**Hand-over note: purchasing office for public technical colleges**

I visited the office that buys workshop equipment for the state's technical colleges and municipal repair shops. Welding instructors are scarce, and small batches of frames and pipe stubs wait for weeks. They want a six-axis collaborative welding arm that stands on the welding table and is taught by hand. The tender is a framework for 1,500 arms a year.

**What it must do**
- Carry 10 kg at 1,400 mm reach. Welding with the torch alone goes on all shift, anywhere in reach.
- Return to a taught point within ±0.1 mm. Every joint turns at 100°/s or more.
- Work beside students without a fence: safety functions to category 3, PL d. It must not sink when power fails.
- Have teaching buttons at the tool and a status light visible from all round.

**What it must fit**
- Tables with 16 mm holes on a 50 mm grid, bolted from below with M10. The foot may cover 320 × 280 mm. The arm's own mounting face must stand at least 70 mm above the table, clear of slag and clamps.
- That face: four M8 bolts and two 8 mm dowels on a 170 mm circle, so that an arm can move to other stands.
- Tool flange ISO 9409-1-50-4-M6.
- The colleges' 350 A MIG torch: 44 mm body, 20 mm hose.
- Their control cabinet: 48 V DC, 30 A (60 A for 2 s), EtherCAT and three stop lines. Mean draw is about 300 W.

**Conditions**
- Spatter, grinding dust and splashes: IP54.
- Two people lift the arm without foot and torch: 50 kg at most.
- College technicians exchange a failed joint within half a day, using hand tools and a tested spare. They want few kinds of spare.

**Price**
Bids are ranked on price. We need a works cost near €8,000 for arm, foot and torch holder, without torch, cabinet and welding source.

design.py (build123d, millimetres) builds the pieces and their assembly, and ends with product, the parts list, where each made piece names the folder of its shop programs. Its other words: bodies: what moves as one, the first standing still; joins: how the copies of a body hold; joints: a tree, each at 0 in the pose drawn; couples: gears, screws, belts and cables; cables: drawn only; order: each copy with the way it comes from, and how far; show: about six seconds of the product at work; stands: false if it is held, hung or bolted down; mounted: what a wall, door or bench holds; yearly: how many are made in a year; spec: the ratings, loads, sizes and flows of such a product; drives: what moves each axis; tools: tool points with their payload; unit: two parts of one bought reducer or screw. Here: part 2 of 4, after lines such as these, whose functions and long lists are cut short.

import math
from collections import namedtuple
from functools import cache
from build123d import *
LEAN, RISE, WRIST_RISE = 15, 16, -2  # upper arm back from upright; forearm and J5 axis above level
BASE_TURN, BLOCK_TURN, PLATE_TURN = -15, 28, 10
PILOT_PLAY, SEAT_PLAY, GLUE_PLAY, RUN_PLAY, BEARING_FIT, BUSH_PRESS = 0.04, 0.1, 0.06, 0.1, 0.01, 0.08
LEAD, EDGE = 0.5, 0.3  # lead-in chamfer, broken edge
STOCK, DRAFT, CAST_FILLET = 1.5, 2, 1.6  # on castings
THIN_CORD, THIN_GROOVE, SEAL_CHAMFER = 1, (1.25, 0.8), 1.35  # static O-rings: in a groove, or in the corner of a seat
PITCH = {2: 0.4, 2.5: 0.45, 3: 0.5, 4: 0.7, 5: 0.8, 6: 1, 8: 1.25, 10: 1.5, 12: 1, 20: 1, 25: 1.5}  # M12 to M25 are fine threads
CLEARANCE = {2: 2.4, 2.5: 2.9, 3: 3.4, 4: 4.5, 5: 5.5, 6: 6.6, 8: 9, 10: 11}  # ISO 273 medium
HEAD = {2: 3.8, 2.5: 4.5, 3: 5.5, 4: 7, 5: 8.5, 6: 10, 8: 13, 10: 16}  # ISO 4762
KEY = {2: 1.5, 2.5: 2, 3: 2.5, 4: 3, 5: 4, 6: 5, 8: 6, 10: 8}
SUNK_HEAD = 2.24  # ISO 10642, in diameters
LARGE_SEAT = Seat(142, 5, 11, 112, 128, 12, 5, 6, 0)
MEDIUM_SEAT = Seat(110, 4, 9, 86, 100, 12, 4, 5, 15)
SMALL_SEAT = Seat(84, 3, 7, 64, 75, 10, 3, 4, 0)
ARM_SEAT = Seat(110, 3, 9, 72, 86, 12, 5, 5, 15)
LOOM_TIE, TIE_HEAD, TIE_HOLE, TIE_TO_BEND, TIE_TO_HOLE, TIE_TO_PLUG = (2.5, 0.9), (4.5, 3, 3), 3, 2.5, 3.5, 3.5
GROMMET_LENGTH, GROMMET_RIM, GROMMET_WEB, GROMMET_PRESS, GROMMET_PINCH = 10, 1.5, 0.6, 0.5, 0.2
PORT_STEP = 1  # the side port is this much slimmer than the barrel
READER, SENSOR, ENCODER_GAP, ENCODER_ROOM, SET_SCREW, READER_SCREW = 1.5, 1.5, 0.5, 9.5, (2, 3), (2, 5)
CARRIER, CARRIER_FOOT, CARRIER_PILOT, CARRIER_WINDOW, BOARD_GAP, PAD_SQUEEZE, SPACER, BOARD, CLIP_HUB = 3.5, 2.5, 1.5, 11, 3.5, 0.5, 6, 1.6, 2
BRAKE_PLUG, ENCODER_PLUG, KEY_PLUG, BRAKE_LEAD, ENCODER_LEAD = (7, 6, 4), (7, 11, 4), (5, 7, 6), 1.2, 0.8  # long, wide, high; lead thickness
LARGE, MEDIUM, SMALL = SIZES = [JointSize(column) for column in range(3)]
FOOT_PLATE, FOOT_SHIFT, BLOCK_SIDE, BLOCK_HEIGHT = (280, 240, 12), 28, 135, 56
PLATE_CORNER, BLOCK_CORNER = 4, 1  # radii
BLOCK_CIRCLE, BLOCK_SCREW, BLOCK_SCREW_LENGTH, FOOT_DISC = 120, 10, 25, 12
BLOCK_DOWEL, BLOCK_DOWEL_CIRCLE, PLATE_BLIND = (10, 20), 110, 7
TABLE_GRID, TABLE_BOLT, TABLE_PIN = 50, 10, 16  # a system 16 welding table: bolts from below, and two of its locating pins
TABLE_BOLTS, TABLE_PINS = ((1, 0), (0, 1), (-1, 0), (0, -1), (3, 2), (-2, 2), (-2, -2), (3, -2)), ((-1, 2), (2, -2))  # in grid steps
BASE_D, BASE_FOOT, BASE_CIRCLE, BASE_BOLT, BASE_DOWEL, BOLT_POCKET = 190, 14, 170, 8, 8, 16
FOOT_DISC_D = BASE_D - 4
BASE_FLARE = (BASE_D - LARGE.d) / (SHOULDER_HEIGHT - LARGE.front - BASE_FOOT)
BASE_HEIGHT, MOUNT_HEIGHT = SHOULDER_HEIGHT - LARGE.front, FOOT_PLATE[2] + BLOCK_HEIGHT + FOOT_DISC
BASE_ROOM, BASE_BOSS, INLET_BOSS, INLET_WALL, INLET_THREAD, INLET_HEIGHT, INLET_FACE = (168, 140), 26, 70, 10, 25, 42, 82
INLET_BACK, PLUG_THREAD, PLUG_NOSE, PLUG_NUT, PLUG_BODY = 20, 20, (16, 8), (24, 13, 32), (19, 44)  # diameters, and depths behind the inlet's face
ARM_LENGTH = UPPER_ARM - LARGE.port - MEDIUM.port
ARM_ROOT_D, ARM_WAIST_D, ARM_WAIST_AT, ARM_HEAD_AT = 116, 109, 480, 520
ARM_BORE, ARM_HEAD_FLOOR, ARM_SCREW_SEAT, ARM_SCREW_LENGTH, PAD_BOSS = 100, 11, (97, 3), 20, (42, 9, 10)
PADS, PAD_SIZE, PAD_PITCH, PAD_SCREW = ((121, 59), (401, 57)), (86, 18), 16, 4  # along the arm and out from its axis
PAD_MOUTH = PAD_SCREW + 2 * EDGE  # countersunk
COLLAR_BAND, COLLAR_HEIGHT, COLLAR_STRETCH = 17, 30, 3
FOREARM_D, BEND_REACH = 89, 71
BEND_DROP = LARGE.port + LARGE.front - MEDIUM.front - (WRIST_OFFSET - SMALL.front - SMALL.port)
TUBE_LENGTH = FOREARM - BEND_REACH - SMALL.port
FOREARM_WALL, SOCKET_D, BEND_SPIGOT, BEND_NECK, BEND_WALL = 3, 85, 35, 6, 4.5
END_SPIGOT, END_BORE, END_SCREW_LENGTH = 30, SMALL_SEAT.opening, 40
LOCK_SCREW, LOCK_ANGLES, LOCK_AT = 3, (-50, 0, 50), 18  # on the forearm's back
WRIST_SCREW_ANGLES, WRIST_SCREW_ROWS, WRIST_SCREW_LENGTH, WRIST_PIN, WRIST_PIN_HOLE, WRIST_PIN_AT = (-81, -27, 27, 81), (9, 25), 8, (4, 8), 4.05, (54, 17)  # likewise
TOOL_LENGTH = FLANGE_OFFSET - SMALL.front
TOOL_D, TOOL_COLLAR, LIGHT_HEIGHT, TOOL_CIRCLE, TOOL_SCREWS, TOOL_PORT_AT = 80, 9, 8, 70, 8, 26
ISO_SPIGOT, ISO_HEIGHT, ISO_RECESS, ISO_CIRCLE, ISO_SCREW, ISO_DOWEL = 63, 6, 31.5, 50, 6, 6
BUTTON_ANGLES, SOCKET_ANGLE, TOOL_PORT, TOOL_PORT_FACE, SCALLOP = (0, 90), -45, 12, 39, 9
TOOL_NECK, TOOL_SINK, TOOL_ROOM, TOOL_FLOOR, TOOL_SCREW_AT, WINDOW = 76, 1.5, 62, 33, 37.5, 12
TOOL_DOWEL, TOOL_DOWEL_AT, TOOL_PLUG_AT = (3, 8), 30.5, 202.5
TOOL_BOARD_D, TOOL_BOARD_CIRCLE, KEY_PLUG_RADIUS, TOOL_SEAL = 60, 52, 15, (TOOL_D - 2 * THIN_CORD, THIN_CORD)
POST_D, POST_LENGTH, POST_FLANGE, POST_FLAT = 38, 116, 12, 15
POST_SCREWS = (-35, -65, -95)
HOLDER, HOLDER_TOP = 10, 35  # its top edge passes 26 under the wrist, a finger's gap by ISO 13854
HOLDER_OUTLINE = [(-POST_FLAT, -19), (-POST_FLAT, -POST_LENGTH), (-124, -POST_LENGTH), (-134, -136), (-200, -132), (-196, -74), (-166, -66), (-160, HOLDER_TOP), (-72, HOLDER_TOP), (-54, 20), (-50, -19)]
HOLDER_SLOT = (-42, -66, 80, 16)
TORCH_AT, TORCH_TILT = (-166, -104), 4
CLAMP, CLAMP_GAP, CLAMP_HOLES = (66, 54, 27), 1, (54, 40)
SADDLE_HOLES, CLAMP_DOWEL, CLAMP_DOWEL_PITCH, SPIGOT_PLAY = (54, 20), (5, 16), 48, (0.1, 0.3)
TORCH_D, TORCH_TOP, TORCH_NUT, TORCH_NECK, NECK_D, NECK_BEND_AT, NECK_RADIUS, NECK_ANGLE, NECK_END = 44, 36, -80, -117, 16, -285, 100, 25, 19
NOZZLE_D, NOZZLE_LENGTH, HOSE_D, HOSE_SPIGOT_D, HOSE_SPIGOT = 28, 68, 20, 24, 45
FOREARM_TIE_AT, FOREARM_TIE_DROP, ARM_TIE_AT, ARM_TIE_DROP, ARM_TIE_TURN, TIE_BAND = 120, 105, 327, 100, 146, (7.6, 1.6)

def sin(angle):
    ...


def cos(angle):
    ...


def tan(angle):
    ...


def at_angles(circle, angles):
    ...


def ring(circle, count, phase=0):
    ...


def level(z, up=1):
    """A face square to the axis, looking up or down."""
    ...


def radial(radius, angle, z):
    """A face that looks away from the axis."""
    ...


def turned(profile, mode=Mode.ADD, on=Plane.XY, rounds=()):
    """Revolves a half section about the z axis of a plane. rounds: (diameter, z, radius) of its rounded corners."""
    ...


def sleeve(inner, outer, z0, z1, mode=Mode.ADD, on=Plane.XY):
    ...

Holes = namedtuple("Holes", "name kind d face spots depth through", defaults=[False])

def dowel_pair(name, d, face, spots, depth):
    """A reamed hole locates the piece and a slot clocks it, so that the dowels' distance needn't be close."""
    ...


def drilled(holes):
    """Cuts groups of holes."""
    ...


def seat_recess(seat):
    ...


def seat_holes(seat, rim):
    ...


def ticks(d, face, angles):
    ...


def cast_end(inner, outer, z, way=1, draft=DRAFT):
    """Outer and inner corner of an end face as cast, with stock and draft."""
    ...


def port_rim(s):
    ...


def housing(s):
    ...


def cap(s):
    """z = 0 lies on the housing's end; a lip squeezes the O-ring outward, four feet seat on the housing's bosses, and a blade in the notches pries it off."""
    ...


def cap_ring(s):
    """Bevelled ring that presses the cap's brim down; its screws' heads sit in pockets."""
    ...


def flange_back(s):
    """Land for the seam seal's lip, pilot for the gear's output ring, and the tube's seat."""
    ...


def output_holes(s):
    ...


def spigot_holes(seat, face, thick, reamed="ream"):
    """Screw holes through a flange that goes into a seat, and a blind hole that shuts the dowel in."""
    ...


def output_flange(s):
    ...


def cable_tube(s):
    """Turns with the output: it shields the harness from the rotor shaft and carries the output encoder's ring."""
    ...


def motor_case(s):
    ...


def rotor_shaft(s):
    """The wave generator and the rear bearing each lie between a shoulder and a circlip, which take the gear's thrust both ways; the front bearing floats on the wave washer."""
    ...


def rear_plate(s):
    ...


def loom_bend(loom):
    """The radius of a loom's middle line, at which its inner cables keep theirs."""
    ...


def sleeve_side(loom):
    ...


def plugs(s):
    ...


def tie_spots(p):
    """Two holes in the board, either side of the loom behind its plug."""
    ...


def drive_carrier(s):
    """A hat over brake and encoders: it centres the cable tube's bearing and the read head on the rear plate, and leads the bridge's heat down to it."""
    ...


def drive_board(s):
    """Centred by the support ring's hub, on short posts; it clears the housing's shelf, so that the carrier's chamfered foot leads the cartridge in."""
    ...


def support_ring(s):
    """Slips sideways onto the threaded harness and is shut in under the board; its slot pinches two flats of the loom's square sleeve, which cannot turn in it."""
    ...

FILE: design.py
def grommet(s):
    """Pressed into the cable tube's foot, it grips each cable and ends the twisting length. Its closed slits are not drawn"""
    d, rim, z, pitch = s.tube_bore + GROMMET_PRESS, s.tube_end + 2 * GROMMET_RIM, -s.seat.sink, s.tube_loom.d + GROMMET_WEB
    with BuildPart() as part:
        turned([(0, z - GROMMET_RIM), (rim, z - GROMMET_RIM, LEAD), (rim, z), (d, z), (d, z + GROMMET_LENGTH, 1), (0, z + GROMMET_LENGTH)])
        with GridLocations(pitch, pitch, 2, 2):
            Hole((s.tube_loom.d - GROMMET_PINCH) / 2)
    return part.part


def post(s):
    with BuildPart() as part:
        sleeve(s.rear_screw + 0.2, 2 * s.rear_screw, 0, BOARD_GAP)
    return part.part


def standoff_bore(d):
    return 4.5 if d > 2 else 4.2


@cache
def standoff(d, length, stud):
    with BuildPart() as part:
        with BuildSketch():
            RegularPolygon(d / 2 + 0.75, 6, major_radius=False)
        extrude(amount=length)
        sleeve(0, d, -stud, 0)
        sleeve(0, d, length - standoff_bore(d), length, Mode.SUBTRACT)
    return part.part


@cache
def screw(d, length, head="cap"):
    """ISO 4762 (cap), ISO 7380 (button) or ISO 10642 (sunk)."""
    rim, top, key = {"cap": ([(d, 0), (HEAD[d], 0), (HEAD[d], d, d / 10)], d, KEY[d]),
                     "button": ([(d, 0), (1.9 * d, 0), (1.9 * d, 0.15 * d), (1.5 * d, 0.4 * d), (0.9 * d, 0.55 * d)], 0.55 * d, 0.65 * d),
                     "sunk": ([(d, (1 - SUNK_HEAD) * d / 2), (SUNK_HEAD * d, 0)], 0, 0.65 * d)}[head]
    with BuildPart() as part:
        turned([(0, -length), (d, -length, 0.12 * d), *rim, (0, top)])
        with BuildSketch(level(top)):
            RegularPolygon(key / 2, 6, major_radius=False)
        extrude(amount=-d * (0.55 if head == "cap" else 0.4), mode=Mode.SUBTRACT)
    return part.part


@cache
def set_screw(d, length):
    """ISO 4026."""
    with BuildPart() as part:
        turned([(0, -length), (d, -length, d / 5), (d, 0, d / 10), (0, 0)])
        with BuildSketch():
            RegularPolygon(0.225 * d, 6, major_radius=False)
        extrude(amount=-0.6 * d, mode=Mode.SUBTRACT)
    return part.part


@cache
def dowel(d, length):
    """ISO 2338."""
    with BuildPart() as part:
        turned([(0, 0), (d, 0, d / 10), (d, length, d / 10), (0, length)])
    return part.part


def o_ring(bore, cord):
    with BuildPart() as part:
        Torus((bore + cord) / 2, cord / 2)
    return part.part


def seat_seal(seat):
    """Bore and cord of the O-ring that a spigot's chamfer presses into the corner of its seat."""
    return seat.pilot - 2 * THIN_CORD, THIN_CORD


# ---- Foot and base
def block_spots(turn):
    """The riser's screws, in a piece that is turned so far on the table."""
    return ring(BLOCK_CIRCLE, 4, 45 + BLOCK_TURN - turn)


def block_dowels(angle):
    """The pair in the riser's top lies square to the pair in its foot."""
    return ring(BLOCK_DOWEL_CIRCLE, 2, angle)


def foot_plate_holes():
    """Four table bolts under the riser hold it against tipping; the corner bolts and the pins take J1's torque."""
    bolts, pins = [[(TABLE_GRID * i, -TABLE_GRID * k) for i, k in steps] for steps in (TABLE_BOLTS, TABLE_PINS)]
    return [Holes("riser screws", "sink", BLOCK_SCREW, level(0, -1), [(x, -y) for x, y in block_spots(PLATE_TURN)], FOOT_PLATE[2], True),
            Holes("table bolts", "tap", TABLE_BOLT, level(0, -1), bolts, FOOT_PLATE[2], True),
            *dowel_pair("riser", BLOCK_DOWEL[0], level(FOOT_PLATE[2]), block_dowels(BLOCK_TURN - PLATE_TURN), PLATE_BLIND),
            Holes("table pins", "ream", TABLE_PIN, level(0, -1), pins, PLATE_BLIND)]


def foot_plate_blank():
    with BuildPart() as part:
        with BuildSketch(), Locations((FOOT_SHIFT, 0)):
            RectangleRounded(*FOOT_PLATE[:2], PLATE_CORNER)
        extrude(amount=FOOT_PLATE[2])
    return part.part


def make_foot_plate():
    with BuildPart() as part:
        add(foot_plate_blank())
        chamfer(part.faces().filter_by(Axis.Z).edges(), LEAD)
        drilled(foot_plate_holes())
    return part.part


def riser_holes():
    faces = level(0, -1), level(BLOCK_HEIGHT)
    return [*[Holes("riser dowels", "ream", BLOCK_DOWEL[0], face, block_dowels(angle), BLOCK_DOWEL[1] - PLATE_BLIND + EDGE) for face, angle in zip(faces, (0, 90))],
            *[Holes("riser screws", "tap", BLOCK_SCREW, face, block_spots(BLOCK_TURN), 17) for face in faces]]


def make_riser_block():
    with BuildPart() as part:
        with BuildSketch():
            RectangleRounded(BLOCK_SIDE, BLOCK_SIDE, BLOCK_CORNER)
        extrude(amount=BLOCK_HEIGHT)
        chamfer(part.faces().filter_by(Axis.Z).edges(), LEAD)
        drilled(riser_holes())
    return part.part


def foot_disc_holes():
    top = level(FOOT_DISC)
    return [Holes("riser screws", "sink", BLOCK_SCREW, top, block_spots(BASE_TURN), FOOT_DISC, True), Holes("base bolts", "tap", BASE_BOLT, top, ring(BASE_CIRCLE, 4, 45), FOOT_DISC, True),
            Holes("base dowels", "ream", BASE_DOWEL, top, ring(BASE_CIRCLE, 2), FOOT_DISC, True), *dowel_pair("riser", BLOCK_DOWEL[0], level(0, -1), block_dowels(90 + BASE_TURN - BLOCK_TURN), PLATE_BLIND)]


def foot_disc_blank():
    with BuildPart() as part:
        sleeve(0, FOOT_DISC_D, 0, FOOT_DISC)
    return part.part


def make_foot_disc():
    with BuildPart() as part:
        add(foot_disc_blank())
        chamfer(part.edges().sort_by(Axis.Z)[0], LEAD)
        drilled(foot_disc_holes())
    return part.part


@cache
def base_casting():
    """A bell, open at the foot, with the seat's flange under its top."""
    floor, top = BASE_HEIGHT - LARGE_SEAT.sink, BASE_HEIGHT + STOCK
    ceiling, recess = floor - LARGE_SEAT.thick, LARGE_SEAT.pilot - 5
    with BuildPart() as part:
        turned([(BASE_ROOM[0], -STOCK), (BASE_D + 3, -STOCK), (BASE_D + 2, BASE_FOOT - 2 / BASE_FLARE), (LARGE.d - BASE_FLARE * STOCK, top), (recess + 1, top), (recess, floor + STOCK),
                (LARGE_SEAT.opening, floor + STOCK), (LARGE_SEAT.opening + 1, ceiling), (BASE_ROOM[1], ceiling)], rounds=[(BASE_ROOM[1], ceiling, 3), (recess, floor + STOCK, 3)])
        for d, spots in ((BASE_BOSS, ring(BASE_CIRCLE, 4, 45)), (2 * BASE_DOWEL, ring(BASE_CIRCLE, 2)), (INLET_BOSS, [(0, INLET_FACE - INLET_WALL + INLET_BOSS / 2)])):  # bosses
            with BuildPart():
                with Locations(level(-STOCK)), Locations(*spots):
                    Cone(d / 2, d / 2 + (ceiling + 4) * tan(DRAFT), ceiling + 4, align=(Align.CENTER, Align.CENTER, Align.MIN))
                turned([(0, -STOCK), (BASE_ROOM[0] + 8, -STOCK), (BASE_ROOM[1] + 6, ceiling + 2), (0, ceiling + 2)], Mode.INTERSECT)
        with BuildSketch(level(BASE_FOOT + 1)), PolarLocations(BASE_CIRCLE / 2 + 10, 4, 45):
            SlotCenterToCenter(20, BOLT_POCKET)
        extrude(amount=BASE_HEIGHT, taper=-DRAFT, mode=Mode.SUBTRACT)
    return part.part


def inlet_face():
    return radial(INLET_FACE, 90, INLET_HEIGHT)


def base_holes():
    bolts = ring(BASE_CIRCLE, 4, 45)
    return [Holes("bolt seats", "spot", BOLT_POCKET - 1, level(BASE_FOOT + 1), bolts, 1), Holes("base bolts", "drill", CLEARANCE[BASE_BOLT], level(0, -1), bolts, BASE_FOOT + 1, True),
            *dowel_pair("base", BASE_DOWEL, level(0, -1), ring(BASE_CIRCLE, 2), 9),
            Holes("inlet face", "spot", 32, inlet_face().offset(12), [(0, 0)], 12), Holes("inlet thread", "tap", INLET_THREAD, inlet_face(), [(0, 0)], INLET_WALL + 3, True),
            ticks(LARGE.d, level(BASE_HEIGHT), (-165,)), *seat_holes(LARGE_SEAT, level(BASE_HEIGHT))]


def base_envelope():
    """What the lathe leaves: the foot's face and rim, the seam face and the seat."""
    return [(0, 0), (BASE_D, 0, LEAD), (BASE_D, BASE_HEIGHT), *[(d, BASE_HEIGHT + z) for d, z in seat_recess(LARGE_SEAT)[1:]]]


def make_base():
    with BuildPart() as part:
        add(base_casting())
        turned(base_envelope(), Mode.INTERSECT)
        drilled(base_holes())
    return part.part


def make_inlet():
    """Round feed-through connector for power, earth, bus and the three stop lines, with a keyed socket at each end."""
    with BuildPart() as part:
        turned([(0, -INLET_BACK), (PLUG_THREAD, -INLET_BACK, LEAD), (PLUG_THREAD, -9), (INLET_THREAD, -9), (INLET_THREAD, 0), (30, 0), (30, 4, LEAD), (23, 4), (23, 22, LEAD), (19, 22), (19, 8), (0, 8)])
        with Locations((0, 0, 13)), PolarLocations(6, 9):
            Cylinder(1, 10)
        with Locations((9.5, 0, 15)):
            Box(2, 2, 14)  # key
        plug_nose(RUN_PLAY, Mode.SUBTRACT)
    return part.part


def plug_nose(play, mode):
    """The base plug's insert, keyed by a flat."""
    d, length = PLUG_NOSE
    with BuildSketch(level(-INLET_BACK)) as nose:
        Circle(d / 2 + play)
        split(bisect_by=Plane.YZ.offset(d / 2 - 1 + play), keep=Keep.BOTTOM)
    extrude(nose.sketch, length + play, mode=mode)


def make_base_plug():
    """The lower end of J1's loom, plugged in through the seat's opening and locked by its coupling nut, which is drawn as part of it."""
    (nut, mouth, heel), (body, end) = PLUG_NUT, PLUG_BODY
    with BuildPart() as part:
        turned([(0, -end), (body, -end, 2), (body, -heel), (nut, -heel, 1), (nut, -mouth, LEAD), (PLUG_THREAD, -mouth, LEAD), (PLUG_THREAD, -INLET_BACK), (0, -INLET_BACK)])
        plug_nose(0, Mode.ADD)
    return part.part


# ---- Upper arm
def arm_d(z):
    return ARM_ROOT_D + (ARM_WAIST_D - ARM_ROOT_D) * (z - COLLAR_HEIGHT) / (ARM_WAIST_AT - COLLAR_HEIGHT)


def pad_faces():
    return [radial(out, side, z) for side in (90, -90) for z, out in PADS]


def pad_spots():
    return [(k * PAD_PITCH, 0) for k in (-1, 0, 1)]


@cache
def upper_arm_outside():
    root, head = LARGE_SEAT.pilot + 2 * STOCK, MEDIUM.d - PORT_STEP
    with BuildPart() as part:
        turned([*cast_end(0, root, -LARGE_SEAT.sink, -1, 2 * DRAFT)[::-1], *cast_end(ARM_ROOT_D, root, LARGE.z_rim), (ARM_ROOT_D, COLLAR_HEIGHT), (ARM_WAIST_D, ARM_WAIST_AT), (head, ARM_HEAD_AT),
                *cast_end(0, head, ARM_LENGTH + ARM_SEAT.sink, 1, 2 * DRAFT)], rounds=[(ARM_WAIST_D, ARM_WAIST_AT, 400), (head, ARM_HEAD_AT, 15), (ARM_ROOT_D, LARGE.z_rim + STOCK, 1.2)])
        for face in pad_faces():
            with BuildSketch(face.offset(-4)):
                SlotOverall(PAD_SIZE[0] + 4, PAD_SIZE[1] + 4)
            pad = extrude(amount=5, taper=30)
            extrude(pad.faces().sort_by(Axis(face.origin, face.z_dir))[-1], 1, taper=82)  # stock, with draft from the parting
    return part.part


@cache
def upper_arm_room(beyond=8):
    """A straight core, so that the wall thickens toward the root; a boss behind each pad keeps its threads blind."""
    z0, top = -LARGE_SEAT.sink - beyond, ARM_LENGTH + ARM_SEAT.sink
    floor = top - ARM_HEAD_FLOOR - STOCK
    with BuildPart() as part:
        turned([(0, z0), (ARM_BORE, z0), (ARM_BORE, floor), (ARM_SEAT.opening, floor), (ARM_SEAT.opening, top + beyond), (0, top + beyond)], rounds=[(ARM_BORE, floor, 1.2)])
        for face in pad_faces():
            with BuildSketch(face.offset(-PAD_BOSS[2])):
                SlotOverall(*PAD_BOSS[:2])
            extrude(amount=4, taper=-30, mode=Mode.SUBTRACT)
    return part.part


def upper_arm_holes():
    return [*spigot_holes(LARGE_SEAT, level(-LARGE_SEAT.sink, -1), LARGE_SEAT.sink + LARGE.z_rim + 2.5, "pin"),
            *spigot_holes(ARM_SEAT, level(ARM_LENGTH + ARM_SEAT.sink), ARM_HEAD_FLOOR, "pin"), ticks(MEDIUM.d - PORT_STEP, level(ARM_LENGTH - RUN_PLAY), (0,)),
            *[Holes("hose bracket threads", "tap", PAD_SCREW, face, pad_spots(), 6) for face in pad_faces()]]


def elbow_screw_seat():
    """(diameter, from, to) of the recess that is turned behind the head's floor."""
    z = ARM_LENGTH + ARM_SEAT.sink - ARM_HEAD_FLOOR
    return ARM_SCREW_SEAT[0], z - ARM_SCREW_SEAT[1], z


def make_upper_arm():
    """The root is screwed from outside, with a ball-ended bit, before the collar goes on; the head from inside, with a long bit through the tube."""
    with BuildPart() as part:
        add(upper_arm_outside())
        add(upper_arm_room(), mode=Mode.SUBTRACT)
        turned(upper_arm_envelope(), Mode.INTERSECT)
        sleeve(0, *elbow_screw_seat(), Mode.SUBTRACT)
        for face in pad_faces():
            with BuildSketch(face):
                Rectangle(PAD_SIZE[0] + 10, PAD_SIZE[1] + 10)
            extrude(amount=3, mode=Mode.SUBTRACT)
            with Locations(face), Locations(*pad_spots()):
                Cone(0, PAD_MOUTH / 2, PAD_MOUTH / 2, align=(Align.CENTER, Align.CENTER, Align.MAX), mode=Mode.SUBTRACT)
        drilled(upper_arm_holes())
    return part.part


def upper_arm_envelope():
    """What the lathe leaves: both spigots, the face under the root screws, and broken edges on root flange and head."""
    root, head, z0, z1 = LARGE_SEAT.pilot - SEAT_PLAY, ARM_SEAT.pilot - SEAT_PLAY, -LARGE_SEAT.sink, ARM_LENGTH + ARM_SEAT.sink
    skin, shoulder = MEDIUM.d - PORT_STEP, ARM_LENGTH - RUN_PLAY
    return [(0, z0), (root, z0, SEAL_CHAMFER), (root, LARGE.z_rim, LEAD), (ARM_ROOT_D + 2.6, LARGE.z_rim), (ARM_ROOT_D + 2.6, COLLAR_BAND), (root, COLLAR_BAND),
            (root, shoulder - 2 * LEAD), (skin + 2 * LEAD, shoulder - 2 * LEAD), (skin - 2 * LEAD, shoulder), (head, shoulder), (head, z1, SEAL_CHAMFER), (0, z1)]


def make_root_collar():
    """Silicone; it is stretched over the root flange and hides its screws."""
    inner, lip = LARGE_SEAT.pilot - COLLAR_STRETCH, ARM_ROOT_D - COLLAR_STRETCH
    with BuildPart() as part:
        turned([(inner, 0, LEAD), (LARGE.d, 0, LEAD), (LARGE.d - 0.6, COLLAR_BAND), (ARM_ROOT_D + 4, COLLAR_HEIGHT), (lip, COLLAR_HEIGHT), (lip, COLLAR_HEIGHT - 4),
                (inner, COLLAR_BAND - 2)], rounds=[(LARGE.d - 0.6, COLLAR_BAND, 3)])
    return part.part


# ---- Forearm
def bend_end():
    return radial(BEND_REACH, 0, -BEND_DROP)


def bend_body(wall):
    """Round sections that turn a quarter and narrow from the elbow's diameter to the tube's."""
    sections = []
    for angle in range(0, 91, 15):
        inner, outer = [Vector(BEND_REACH - (BEND_REACH - side * MEDIUM.d / 2) * cos(angle), 0, -BEND_NECK - (BEND_DROP - BEND_NECK - side * FOREARM_D / 2) * sin(angle)) for side in (1, -1)]
        across = (inner - outer).normalized()
        with BuildSketch(Plane((inner + outer) / 2, x_dir=across, z_dir=across.cross(Vector(0, 1, 0)))) as section:
            Circle((inner - outer).length / 2 - wall)
        sections.append(section.sketch.face())
    loft(sections)


@cache
def bend_outside():
    with BuildPart() as part:
        bend_body(0)
        turned([(0, -BEND_NECK), (MEDIUM.d, -BEND_NECK), *cast_end(0, MEDIUM.d, 0)])
        turned([(0, 0), (FOREARM_D, 0), *cast_end(0, FOREARM_D, BEND_SPIGOT)], on=bend_end())
    return part.part


@cache
def bend_room(beyond=6):
    seat, tube = MEDIUM_SEAT, FOREARM_D - 2 * BEND_WALL
    with BuildPart() as part:
        bend_body(BEND_WALL)
        split(bisect_by=level(-seat.sink - seat.thick), keep=Keep.BOTTOM)
        sleeve(0, seat.opening, -seat.sink - seat.thick, beyond)
        turned([(0, 0), (tube, 0), (tube - 4, 2), (tube - 4, BEND_SPIGOT + beyond), (0, BEND_SPIGOT + beyond)], on=bend_end())
    return part.part


def lock_faces(d):
    """Along the forearm tube's axis, from its elbow end."""
    return [radial(d / 2, 180 + angle, LOCK_AT) for angle in LOCK_ANGLES]


def bend_holes():
    locks = [Plane(bend_end().location * face.location) for face in lock_faces(SOCKET_D)]
    return [*seat_holes(MEDIUM_SEAT, level(0)), ticks(MEDIUM.d, level(0), (0,)), *[Holes("lock screw", "tap", LOCK_SCREW, face, [(0, 0)], 5, True) for face in locks]]


def make_forearm_bend():
    spigot = SOCKET_D - RUN_PLAY
    with BuildPart() as part:
        add(bend_outside())
        add(bend_room(), mode=Mode.SUBTRACT)
        split(bisect_by=level(0), keep=Keep.BOTTOM)
        turned(seat_recess(MEDIUM_SEAT), Mode.SUBTRACT)
        turned([(spigot, 0.5), (FOREARM_D + 4, 0.5), (FOREARM_D + 4, BEND_SPIGOT + 5), (0, BEND_SPIGOT + 5), (0, BEND_SPIGOT), (spigot, BEND_SPIGOT, LEAD)], Mode.SUBTRACT, bend_end())
        drilled(bend_holes())
    return part.part


def forearm_tube_profile():
    bore, socket, deep = FOREARM_D - 2 * FOREARM_WALL, SMALL_SEAT.pilot, TUBE_LENGTH - END_SPIGOT - 0.5
    return [(SOCKET_D, 0.5, LEAD), (FOREARM_D, 0.5, EDGE), (FOREARM_D, TUBE_LENGTH, EDGE), (socket, TUBE_LENGTH, LEAD), (socket, deep), (bore, deep), (bore, BEND_SPIGOT + 1), (SOCKET_D, BEND_SPIGOT + 1)]


def wrist_end():
    """Where the forearm end lies in the tube."""
    return Pos(0, 0, TUBE_LENGTH) * Rot(0, 180, 0)


def wrist_faces(d, frame=Location()):
    """Round the forearm end: the first takes the dowel, the others screws."""
    spots = [WRIST_PIN_AT, *[(angle, z) for angle in WRIST_SCREW_ANGLES for z in WRIST_SCREW_ROWS]]
    return [Plane(frame * radial(d / 2, angle, z).location) for angle, z in spots]


def forearm_tube_holes():
    pin, *screws = wrist_faces(FOREARM_D, wrist_end())
    return [Holes("wrist dowel", "ream", WRIST_PIN_HOLE, pin, [(0, 0)], FOREARM_WALL, True), *[Holes("lock screw", "sink", LOCK_SCREW, face, [(0, 0)], FOREARM_WALL, True) for face in lock_faces(FOREARM_D) + screws]]


def make_forearm_tube():
    with BuildPart() as part:
        turned(forearm_tube_profile())
        drilled(forearm_tube_holes())
    return part.part


def forearm_end_profile():
    """z = 0 is the rim of the wrist housing's port."""
    d, z0 = SMALL_SEAT.pilot - SEAT_PLAY, -SMALL_SEAT.sink
    return [(END_BORE, z0, LEAD), (d, z0, SEAL_CHAMFER), (d, END_SPIGOT, LEAD), (END_BORE, END_SPIGOT, LEAD)]


def forearm_end_holes():
    """The radial holes are blind, so that none opens into the arm."""
    (pin, *screws), tube = wrist_faces(SMALL_SEAT.pilot), (FOREARM_D - SMALL_SEAT.pilot) / 2
    return [*spigot_holes(SMALL_SEAT, level(-SMALL_SEAT.sink, -1), SMALL_SEAT.sink + END_SPIGOT), Holes("wrist dowel", "pin", WRIST_PIN_HOLE, pin, [(0, 0)], WRIST_PIN[1] - tube),
            *[Holes("wrist screw", "tap", LOCK_SCREW, face, [(0, 0)], WRIST_SCREW_LENGTH - tube + 1) for face in screws]]


def make_forearm_end():
    """Screwed to the wrist housing, it is bonded and sealed into the tube all round with epoxy, until the housing's rim meets the tube's end.
    A dowel, bonded in with it, sets J4 parallel to J3, and eight screws lock the bond. J4's cartridge comes out of its housing without parting it."""
    with BuildPart() as part:
        turned(forearm_end_profile())
        drilled(forearm_end_holes())
    return part.part


# ---- Tool end
def tool_collar_profile():
    return [(TOOL_ROOM, -SMALL_SEAT.sink), (TOOL_ROOM, TOOL_SINK - TOOL_COLLAR, EDGE), (TOOL_NECK, TOOL_SINK - TOOL_COLLAR), (TOOL_NECK, -TOOL_COLLAR, EDGE), (SMALL.d, -TOOL_COLLAR, 1),
            (SMALL.d, -RUN_PLAY, EDGE)] + flange_back(SMALL)


def tool_spots():
    return ring(TOOL_CIRCLE, TOOL_SCREWS, 22.5)


def tool_board_spots(up=1):
    return ring(TOOL_BOARD_CIRCLE, 4, up * 22.5)


def tool_dowel_spot(up=1):
    """One dowel clocks the flange, and its ISO pin hole, to J6's zero."""
    return at_angles(TOOL_CIRCLE, [up * TOOL_DOWEL_AT])


def tool_plug():
    return plugs(SMALL)["tube plug"]._replace(angle=TOOL_PLUG_AT)


def tool_collar_holes():
    return [output_holes(SMALL), Holes("flange screws", "tap", 3, level(TOOL_SINK - TOOL_COLLAR, -1), tool_spots(), 7),
            Holes("flange dowel", "ream", TOOL_DOWEL[0], level(TOOL_SINK - TOOL_COLLAR, -1), tool_dowel_spot(-1), TOOL_DOWEL[1] / 2),
            Holes("board spacers", "tap", 2, level(-SMALL_SEAT.sink, -1), tool_board_spots(-1), 5), ticks(SMALL.d, level(-RUN_PLAY), (0,))]


def make_tool_collar():
    """The output flange of the sixth joint."""
    with BuildPart() as part:
        turned(tool_collar_profile())
        drilled(tool_collar_holes())
    return part.part


def light_ring_profile():
    z0, z1, ledge = -TOOL_COLLAR - LIGHT_HEIGHT, -TOOL_COLLAR - 0.2, -TOOL_COLLAR - THIN_GROOVE[1]
    return [(TOOL_NECK + RUN_PLAY, z0, LEAD), (TOOL_D, z0, EDGE), (TOOL_D, ledge), (TOOL_SEAL[0], ledge), (TOOL_SEAL[0], z1), (TOOL_NECK + RUN_PLAY, z1, EDGE)]


def make_light_ring():
    with BuildPart() as part:
        turned(light_ring_profile())
    return part.part


def tool_flange_profile():
    face, neck, step = -TOOL_LENGTH, TOOL_NECK - PILOT_PLAY, -TOOL_COLLAR - LIGHT_HEIGHT
    return [(0, face + ISO_HEIGHT), (ISO_RECESS, face + ISO_HEIGHT), (ISO_RECESS, face, LEAD), (ISO_SPIGOT, face, LEAD), (ISO_SPIGOT, face + ISO_HEIGHT), (TOOL_D, face + ISO_HEIGHT, LEAD),
            (TOOL_D, step, EDGE), (neck, step), (neck, TOOL_SINK - TOOL_COLLAR, LEAD), (TOOL_ROOM, TOOL_SINK - TOOL_COLLAR, EDGE), (TOOL_ROOM, -TOOL_FLOOR), (0, -TOOL_FLOOR)]


def tool_port(angle):
    return radial(TOOL_PORT_FACE, angle, -TOOL_PORT_AT)


def tool_flange_holes():
    face, shoulder, ports = level(-TOOL_LENGTH, -1), level(ISO_HEIGHT - TOOL_LENGTH, -1), [tool_port(angle) for angle in (*BUTTON_ANGLES, SOCKET_ANGLE)]
    return [Holes("ISO 9409 threads", "tap", ISO_SCREW, face, ring(ISO_CIRCLE, 4, 45), 9.5), Holes("ISO 9409 dowel", "ream", ISO_DOWEL, face, ring(ISO_CIRCLE, 1), 7),
            Holes("scallops", "spot", SCALLOP, face, tool_spots(), ISO_HEIGHT), Holes("screw heads", "spot", 6, shoulder, tool_spots(), TOOL_LENGTH - ISO_HEIGHT - TOOL_SCREW_AT + 1),
            Holes("flange screws", "drill", CLEARANCE[3], shoulder, tool_spots(), TOOL_LENGTH - ISO_HEIGHT - TOOL_COLLAR + TOOL_SINK, True),
            Holes("flange dowel", "ream", TOOL_DOWEL[0], level(TOOL_SINK - TOOL_COLLAR), tool_dowel_spot(), TOOL_DOWEL[1] / 2 + EDGE),
            *[Holes("port face", "spot", 15, port.offset(1.5), [(0, 0)], 1.5) for port in ports], *[Holes("port thread", "tap", TOOL_PORT, port, [(0, 0)], 9, True) for port in ports]]


def make_tool_flange():
    """A cup; its neck has a window in front of each lamp."""
    with BuildPart() as part:
        turned(tool_flange_profile())
        with BuildSketch(level(TOOL_SINK - TOOL_COLLAR)), PolarLocations(TOOL_CIRCLE / 2, TOOL_SCREWS):
            Rectangle(WINDOW, WINDOW)
        extrude(amount=-LIGHT_HEIGHT, mode=Mode.SUBTRACT)
        drilled(tool_flange_holes())
    return part.part


def make_tool_board():
    """Its parts face the flange, so it lies upside down in the tool end."""
    with BuildPart() as part:
        sleeve(SMALL.board_hole, TOOL_BOARD_D, 0, BOARD)
        with Locations(*tool_board_spots(-1)):
            Hole(1.1)
        with Locations(*tie_spots(tool_plug())):
            Hole(TIE_HOLE / 2)
    return part.part


def make_button():
    with BuildPart() as part:
        turned([(0, -16), (9, -16), (9, -10), (TOOL_PORT, -10), (TOOL_PORT, 0), (14, 0), (14, 1.5, LEAD), (10, 1.5), (10, 0.5), (8.5, 0.5), (8.5, 2, LEAD), (0, 2)])
    return part.part

def make_tool_socket():
    """M12 socket, with the torch cable's plug on it."""
    with BuildPart() as part:
        turned([(0, -16), (9, -16), (9, -10), (TOOL_PORT, -10), (TOOL_PORT, 0), (14.5, 0), (14.5, 3), (12, 3), (12, 5), (15, 5, LEAD), (15, 15, LEAD), (12, 15), (9, 28), (0, 28)])
    return part.part


# ---- Torch and holder
def torch_post_profile():
    spigot = ISO_RECESS - PILOT_PLAY
    return [(0, -POST_LENGTH), (POST_D, -POST_LENGTH, 1), (POST_D, -POST_FLANGE), (ISO_SPIGOT, -POST_FLANGE, LEAD), (ISO_SPIGOT, 0, LEAD), (spigot, 0), (spigot, 4, LEAD), (0, 4)]


def torch_post_holes():
    back, spots = radial(POST_D / 2, 0, 0), [(z, 0) for z in POST_SCREWS]
    return [Holes("ISO 9409 screws", "drill", CLEARANCE[ISO_SCREW], level(0), ring(ISO_CIRCLE, 4, 45), POST_FLANGE, True), Holes("ISO 9409 dowel", "ream", ISO_DOWEL, level(0), ring(ISO_CIRCLE, 1, -90), 6),
            Holes("screw heads", "spot", 9.5, back, spots, 7), Holes("holder screws", "drill", CLEARANCE[5], back, spots, POST_D / 2 + POST_FLAT, True)]


def make_torch_post():
    """A groove along its side takes the holder's edge."""
    with BuildPart() as part:
        turned(torch_post_profile())
        with BuildSketch(radial(POST_FLAT, 180, -POST_LENGTH)):
            SlotOverall(2 * (POST_LENGTH - POST_FLANGE - 1), HOLDER + RUN_PLAY)
        extrude(amount=POST_D / 2, mode=Mode.SUBTRACT)
        drilled(torch_post_holes())
    return part.part


def clamp_spots():
    return [(x * CLAMP_HOLES[0] / 2, y * CLAMP_HOLES[1] / 2) for x, y in ((1, 1), (-1, 1), (-1, -1), (1, -1))]


def saddle_spots(up=1):
    """The inner clamp half's own screws."""
    return [(k * SADDLE_HOLES[0] / 2, k * up * SADDLE_HOLES[1] / 2) for k in (1, -1)]


def holder_holes():
    clamp = Plane((*TORCH_AT, HOLDER), x_dir=(cos(TORCH_TILT), -sin(TORCH_TILT), 0), z_dir=(0, 0, 1))
    edge = Plane((-POST_FLAT, 0, HOLDER / 2), x_dir=(0, 1, 0), z_dir=(1, 0, 0))
    return [Holes("clamp screws", "tap", 5, clamp, clamp_spots(), HOLDER, True), Holes("post screws", "tap", 5, edge, [(z, 0) for z in POST_SCREWS], 11),
            Holes("saddle screws", "drill", CLEARANCE[5], clamp, saddle_spots(), HOLDER, True), Holes("clamp dowels", "ream", CLAMP_DOWEL[0], clamp, ring(CLAMP_DOWEL_PITCH, 2), HOLDER, True)]


def make_torch_holder():
    with BuildPart() as part:
        with BuildSketch() as outline:
            Polygon(*HOLDER_OUTLINE[::-1], align=None)
            fillet(outline.vertices().filter_by(lambda v: v.X < -POST_FLAT - 1), 8)
            with Locations(HOLDER_SLOT[:2]):
                SlotOverall(*HOLDER_SLOT[2:], rotation=90, mode=Mode.SUBTRACT)
        extrude(amount=HOLDER)
        drilled(holder_holes())
    return part.part


def clamp_holes():
    return [Holes("clamp screws", "drill", CLEARANCE[5], level(-CLAMP_GAP / 2), clamp_spots(), CLAMP[2], True)]


def saddle_holes():
    back = level(-CLAMP_GAP / 2 - CLAMP[2], -1)
    return [Holes("saddle screws", "tap", 5, back, saddle_spots(-1), 11.5), *dowel_pair("clamp", CLAMP_DOWEL[0], back, ring(CLAMP_DOWEL_PITCH, 2), CLAMP_DOWEL[1] / 2 + 0.5)]


def make_torch_clamp_cap():
    """The outer half; the torch lies along y, and its hose spigot in the cross groove keeps it from turning."""
    with BuildPart() as part:
        with BuildSketch(level(-CLAMP_GAP / 2)):
            Rectangle(*CLAMP[:2])
        extrude(amount=-CLAMP[2])
        chamfer(part.edges().filter_by(Axis.Y).group_by(Axis.Z)[0], 1)
        Cylinder(TORCH_D / 2, CLAMP[1], rotation=(90, 0, 0), mode=Mode.SUBTRACT)
        Box(CLAMP[0], *[HOSE_SPIGOT_D + play for play in SPIGOT_PLAY], mode=Mode.SUBTRACT)
        drilled(clamp_holes())
    return part.part


def make_torch_clamp():
    """The inner half stays doweled and screwed to the holder while the torch is changed."""
    with BuildPart() as part:
        add(make_torch_clamp_cap())
        drilled(saddle_holes())
    return part.part


def make_torch_body():
    """Insulating body, with the hose's spigot and two keys for arc and wire feed."""
    with BuildPart() as part:
        turned([(0, TORCH_NUT), (TORCH_D, TORCH_NUT, 2), (TORCH_D, TORCH_TOP, 3), (14, TORCH_TOP), (11, TORCH_TOP + 22), (0, TORCH_TOP + 22)])
        turned([(0, 0), (HOSE_SPIGOT_D, 0), (HOSE_SPIGOT_D, HOSE_SPIGOT, 1), (0, HOSE_SPIGOT)], on=radial(0, 0, 0))
        with Locations((0, 0, TORCH_TOP)), PolarLocations(13, 2):
            Cylinder(4, 5)
    return part.part


def neck_end():
    bend = Vector(NECK_RADIUS * (1 - cos(NECK_ANGLE)), 0, NECK_BEND_AT - NECK_RADIUS * sin(NECK_ANGLE))
    return Plane(bend, x_dir=(0, 1, 0), z_dir=(sin(NECK_ANGLE), 0, -cos(NECK_ANGLE)))


def make_torch_neck():
    with BuildPart() as part:
        turned([(0, NECK_BEND_AT), (NECK_D, NECK_BEND_AT), (NECK_D, TORCH_NECK), (TORCH_D - 2, TORCH_NECK, 3), (TORCH_D - 2, TORCH_NUT, 1), (0, TORCH_NUT)])
        with Locations((0, 0, (TORCH_NUT + TORCH_NECK) / 2)), PolarLocations(TORCH_D / 2 + 1, 8):
            Cylinder(3.5, TORCH_NUT - TORCH_NECK, mode=Mode.SUBTRACT)  # flutes of the hand nut
        with BuildSketch(level(NECK_BEND_AT)):
            Circle(NECK_D / 2)
        revolve(axis=Axis((NECK_RADIUS, 0, NECK_BEND_AT), (0, -1, 0)), revolution_arc=NECK_ANGLE)
        turned([(0, 0), (NECK_D, 0), (NECK_D, NECK_END - 12), (NECK_D + 6, NECK_END - 10), (NECK_D + 6, NECK_END), (0, NECK_END)], on=neck_end())
    return part.part


def make_torch_nozzle():
    """Gas nozzle round the contact tip and the wire."""
    with BuildPart() as part:
        turned([(0, 0), (NOZZLE_D, 0, 1.5), (NOZZLE_D, NOZZLE_LENGTH - 22), (19, NOZZLE_LENGTH), (16, NOZZLE_LENGTH), (NOZZLE_D - 4, NOZZLE_LENGTH - 22), (NOZZLE_D - 4, 25), (8, 25),
                (8, NOZZLE_LENGTH - 2, 2), (1.2, NOZZLE_LENGTH - 2), (1.2, NOZZLE_LENGTH + 12), (0, NOZZLE_LENGTH + 12)], on=neck_end().offset(NECK_END))
    return part.part


def hose_tie(d, drop, tail):
    """A cable tie round an arm, with a second loop along +x for the hose; the tail points on, or back if negative. Its ratchet head is left off"""
    width, thick = TIE_BAND
    with BuildPart() as part:
        with BuildSketch():
            for grow, mode in ((thick, Mode.ADD), (0, Mode.SUBTRACT)):
                with Locations((drop / 2, 0)):
                    SlotCenterToCenter(drop, HOSE_D + (12 if tail < 0 else 2) + 2 * grow, mode=mode)
            Circle(d / 2 + thick)
            Circle(d / 2, mode=Mode.SUBTRACT)
            with Locations(((-d / 2 - 0.5 if tail < 0 else drop + HOSE_D / 2 + 1.5) + tail / 2, 0)):
                Rectangle(abs(tail), thick)
        extrude(amount=width / 2, both=True)
    return part.part


def make_forearm_tie():
    return hose_tie(FOREARM_D, FOREARM_TIE_DROP, 90)


def make_upper_arm_tie():
    return hose_tie(arm_d(ARM_TIE_AT), ARM_TIE_DROP, -25)


# ---- The made pieces of each joint size
def make_large_housing(): return housing(LARGE)
def make_medium_housing(): return housing(MEDIUM)
def make_small_housing(): return housing(SMALL)
def make_large_cap(): return cap(LARGE)
def make_medium_cap(): return cap(MEDIUM)
def make_small_cap(): return cap(SMALL)
def make_large_cap_ring(): return cap_ring(LARGE)
def make_medium_cap_ring(): return cap_ring(MEDIUM)
def make_small_cap_ring(): return cap_ring(SMALL)
def make_large_output_flange(): return output_flange(LARGE)
def make_medium_output_flange(): return output_flange(MEDIUM)
def make_small_output_flange(): return output_flange(SMALL)
def make_large_cable_tube(): return cable_tube(LARGE)
def make_medium_cable_tube(): return cable_tube(MEDIUM)
def make_small_cable_tube(): return cable_tube(SMALL)
def make_large_motor_case(): return motor_case(LARGE)
def make_medium_motor_case(): return motor_case(MEDIUM)
def make_small_motor_case(): return motor_case(SMALL)
def make_large_rotor_shaft(): return rotor_shaft(LARGE)
def make_medium_rotor_shaft(): return rotor_shaft(MEDIUM)
def make_small_rotor_shaft(): return rotor_shaft(SMALL)
def make_large_rear_plate(): return rear_plate(LARGE)
def make_medium_rear_plate(): return rear_plate(MEDIUM)
def make_small_rear_plate(): return rear_plate(SMALL)
def make_large_drive_carrier(): return drive_carrier(LARGE)
def make_medium_drive_carrier(): return drive_carrier(MEDIUM)
def make_small_drive_carrier(): return drive_carrier(SMALL)
def make_large_drive_board(): return drive_board(LARGE)
def make_medium_drive_board(): return drive_board(MEDIUM)
def make_small_drive_board(): return drive_board(SMALL)
def make_large_support_ring(): return support_ring(LARGE)
def make_medium_support_ring(): return support_ring(MEDIUM)
def make_small_support_ring(): return support_ring(SMALL)


# ---- Where things stand
def up(z):
    return Pos(0, 0, z)


def spin(angle):
    return Rot(0, 0, angle)


def spread(spots, z, flip=False):
    return [Pos(x, y, z) * Rot(180 * flip, 0, 0) for x, y in spots]


def seat_corner(seat):
    return up(THIN_GROOVE[1] / 2 - seat.sink)


def heads(h, depth=0):
    """Places for screws in a group of holes."""
    return [h.face.location * place for place in spread(h.spots, -depth)]


FLIP = Rot(180, 0, 0)
PLATE_AT, BLOCK_AT, BASE_AT = spin(PLATE_TURN), up(FOOT_PLATE[2]) * spin(BLOCK_TURN), up(MOUNT_HEIGHT) * spin(BASE_TURN)
DISC_AT = BASE_AT * up(-FOOT_DISC)
TURN = {1: -90 - BASE_TURN, 2: -LEAN, 3: 90 - LEAN + RISE, 4: RISE - WRIST_RISE, 5: -90, 6: 90}  # each housing against its output
OUTPUT, CASE = {1: BASE_AT * up(BASE_HEIGHT)}, {}
CASE[1] = OUTPUT[1] * spin(TURN[1])
OUTPUT[2] = CASE[1] * port_rim(LARGE).location
CASE[2] = OUTPUT[2] * spin(TURN[2])
ARM_AT = CASE[2] * port_rim(LARGE).location
ARM_HEAD = ARM_AT * up(ARM_LENGTH) * FLIP
CASE[3] = ARM_HEAD * port_rim(MEDIUM).location.inverse()
OUTPUT[3] = CASE[3] * spin(-TURN[3])
TUBE_AT = OUTPUT[3] * bend_end().location
TUBE_END = TUBE_AT * wrist_end()
WRIST_PIN_PLACE, *WRIST_SCREW_PLACES = [face.location for face in wrist_faces(FOREARM_D)]
CASE[4] = TUBE_END * port_rim(SMALL).location.inverse()
for j in (4, 5):
    OUTPUT[j] = CASE[j] * spin(-TURN[j])
    CASE[j + 1] = OUTPUT[j] * port_rim(SMALL).location.inverse()
TOOL_AT = OUTPUT[6] = CASE[6] * spin(-TURN[6])
TOOL_BOARD_AT = TOOL_AT * up(-SMALL_SEAT.sink - SPACER) * FLIP
POST_AT = TOOL_AT * up(-TOOL_LENGTH) * spin(90)
HOLDER_AT = POST_AT * Rot(90, 0, 0) * up(-HOLDER / 2)
SADDLE_AT = HOLDER_AT * holder_holes()[0].face.location
CLAMP_AT = SADDLE_AT * up(CLAMP[2] + CLAMP_GAP / 2)
GUN_AT = CLAMP_AT * Rot(-90, 0, 0)
FOREARM_TIE = TUBE_AT * up(FOREARM_TIE_AT - BEND_REACH) * spin(-90)
ARM_TIE = ARM_AT * up(ARM_TIE_AT) * spin(ARM_TIE_TURN)
TOOL_PORTS = (*BUTTON_ANGLES, SOCKET_ANGLE)
TOOL_PLUG = tool_plug()
GROMMET_TURN = {1: 180, 2: 180, 3: 0, 4: 180, 5: 180, 6: 180 - TOOL_PLUG_AT}  # square to the loom's next bend
LINKS = ["base", "shoulder", "upper arm", "forearm", "wrist 1", "wrist 2", "tool"]


def plug_place(p):
    return spin(p.angle) * Pos(p.back, 0, BOARD) * spin(0 if p.way > 0 else 180)


def key_plug_place(angle):
    return spin(-angle) * Pos(KEY_PLUG_RADIUS + KEY_PLUG[0] / 2, 0, BOARD)


def made(folder, material, finish):
    return {"folder": folder, "material": material, "finish": finish}


def bought(name, material, finish, grams, **more):
    return {"bought": name, "material": material, "finish": finish, "grams": grams, **more}


def standard_screw(d, length, head="cap"):
    """Cap screws over M2 are grade 12.9; the others are stainless. All but the covers' screws are set with medium thread locker.
    On the castings they are tightened to 1.3 (M3), 3 (M4), 6 (M5) and 20 N m (M8): about 180 MPa under the head. The brake screws' torque is given with the rear plate."""
    return {"bought": f"{dict(cap='ISO4762', button='ISO7380', sunk='ISO10642')[head]} M{d}x{length}", "finish": "blackened steel" if head == "cap" and d > 2 else "stainless steel"}


def standard_o_ring(bore, cord):
    return {"bought": f"ORING {bore:g}x{cord:g}"}


def thread(d, start, end, male=False, spot=(0, 0)):
    return {"male": male, "d": d, "pitch": PITCH[d], "from": [*spot, start], "to": [*spot, end]}


def set_screw_threads(faces, beyond):
    return [thread(SET_SCREW[0], 0, 0) | {"from": list(face.offset(beyond).origin), "to": list(face.offset(-SET_SCREW[1]).origin)} for face in faces]


def standard_standoff(d, length, stud):
    return bought(f"hexagon standoff M{d} x {length:g}, male and female", "brass", "brass", round(length * d / 25, 1), threads=[thread(d, 0, -stud, True), thread(d, length, length - standoff_bore(d))])


def standard_plug(poles, amps):
    return bought(f"keyed plug and socket, {poles}, {amps} A", "PA6", "yellow plastic" if amps > 5 else "#e8e0c8 plastic", amps / 10 + 0.3)


def loom_plug(loom, key):
    return bought(f"socket with a 2-pole power plug, {loom.amps} A ({loom.peak} A peak), and an 8-pole plug for bus, stop lines and screens, key {key}", "PA6", "yellow plastic", loom.amps / 5)


def standard_sleeve(loom, p):
    return bought(f"adhesive-lined elastomer shrink sleeve {sleeve_side(loom):.0f} x {abs(p.rise - p.back) + loom_bend(loom) / 2:.0f}", "rubber CR", "black rubber", round(loom.d / 8, 1))


def standard_tie():
    return bought(f"cable tie {LOOM_TIE[0]} x 100", "PA6", "white plastic", 0.2, flexible=True)


# The castings are solution-treated and aged to T6 before they are machined
WHITE, CAST, BAR = "#ecebe6 paint", "aluminium A356", "aluminium 6061-T6"
Item = namedtuple("Item", "side shape listing places")  # side: it stands with the case, or turns with the output or the rotor
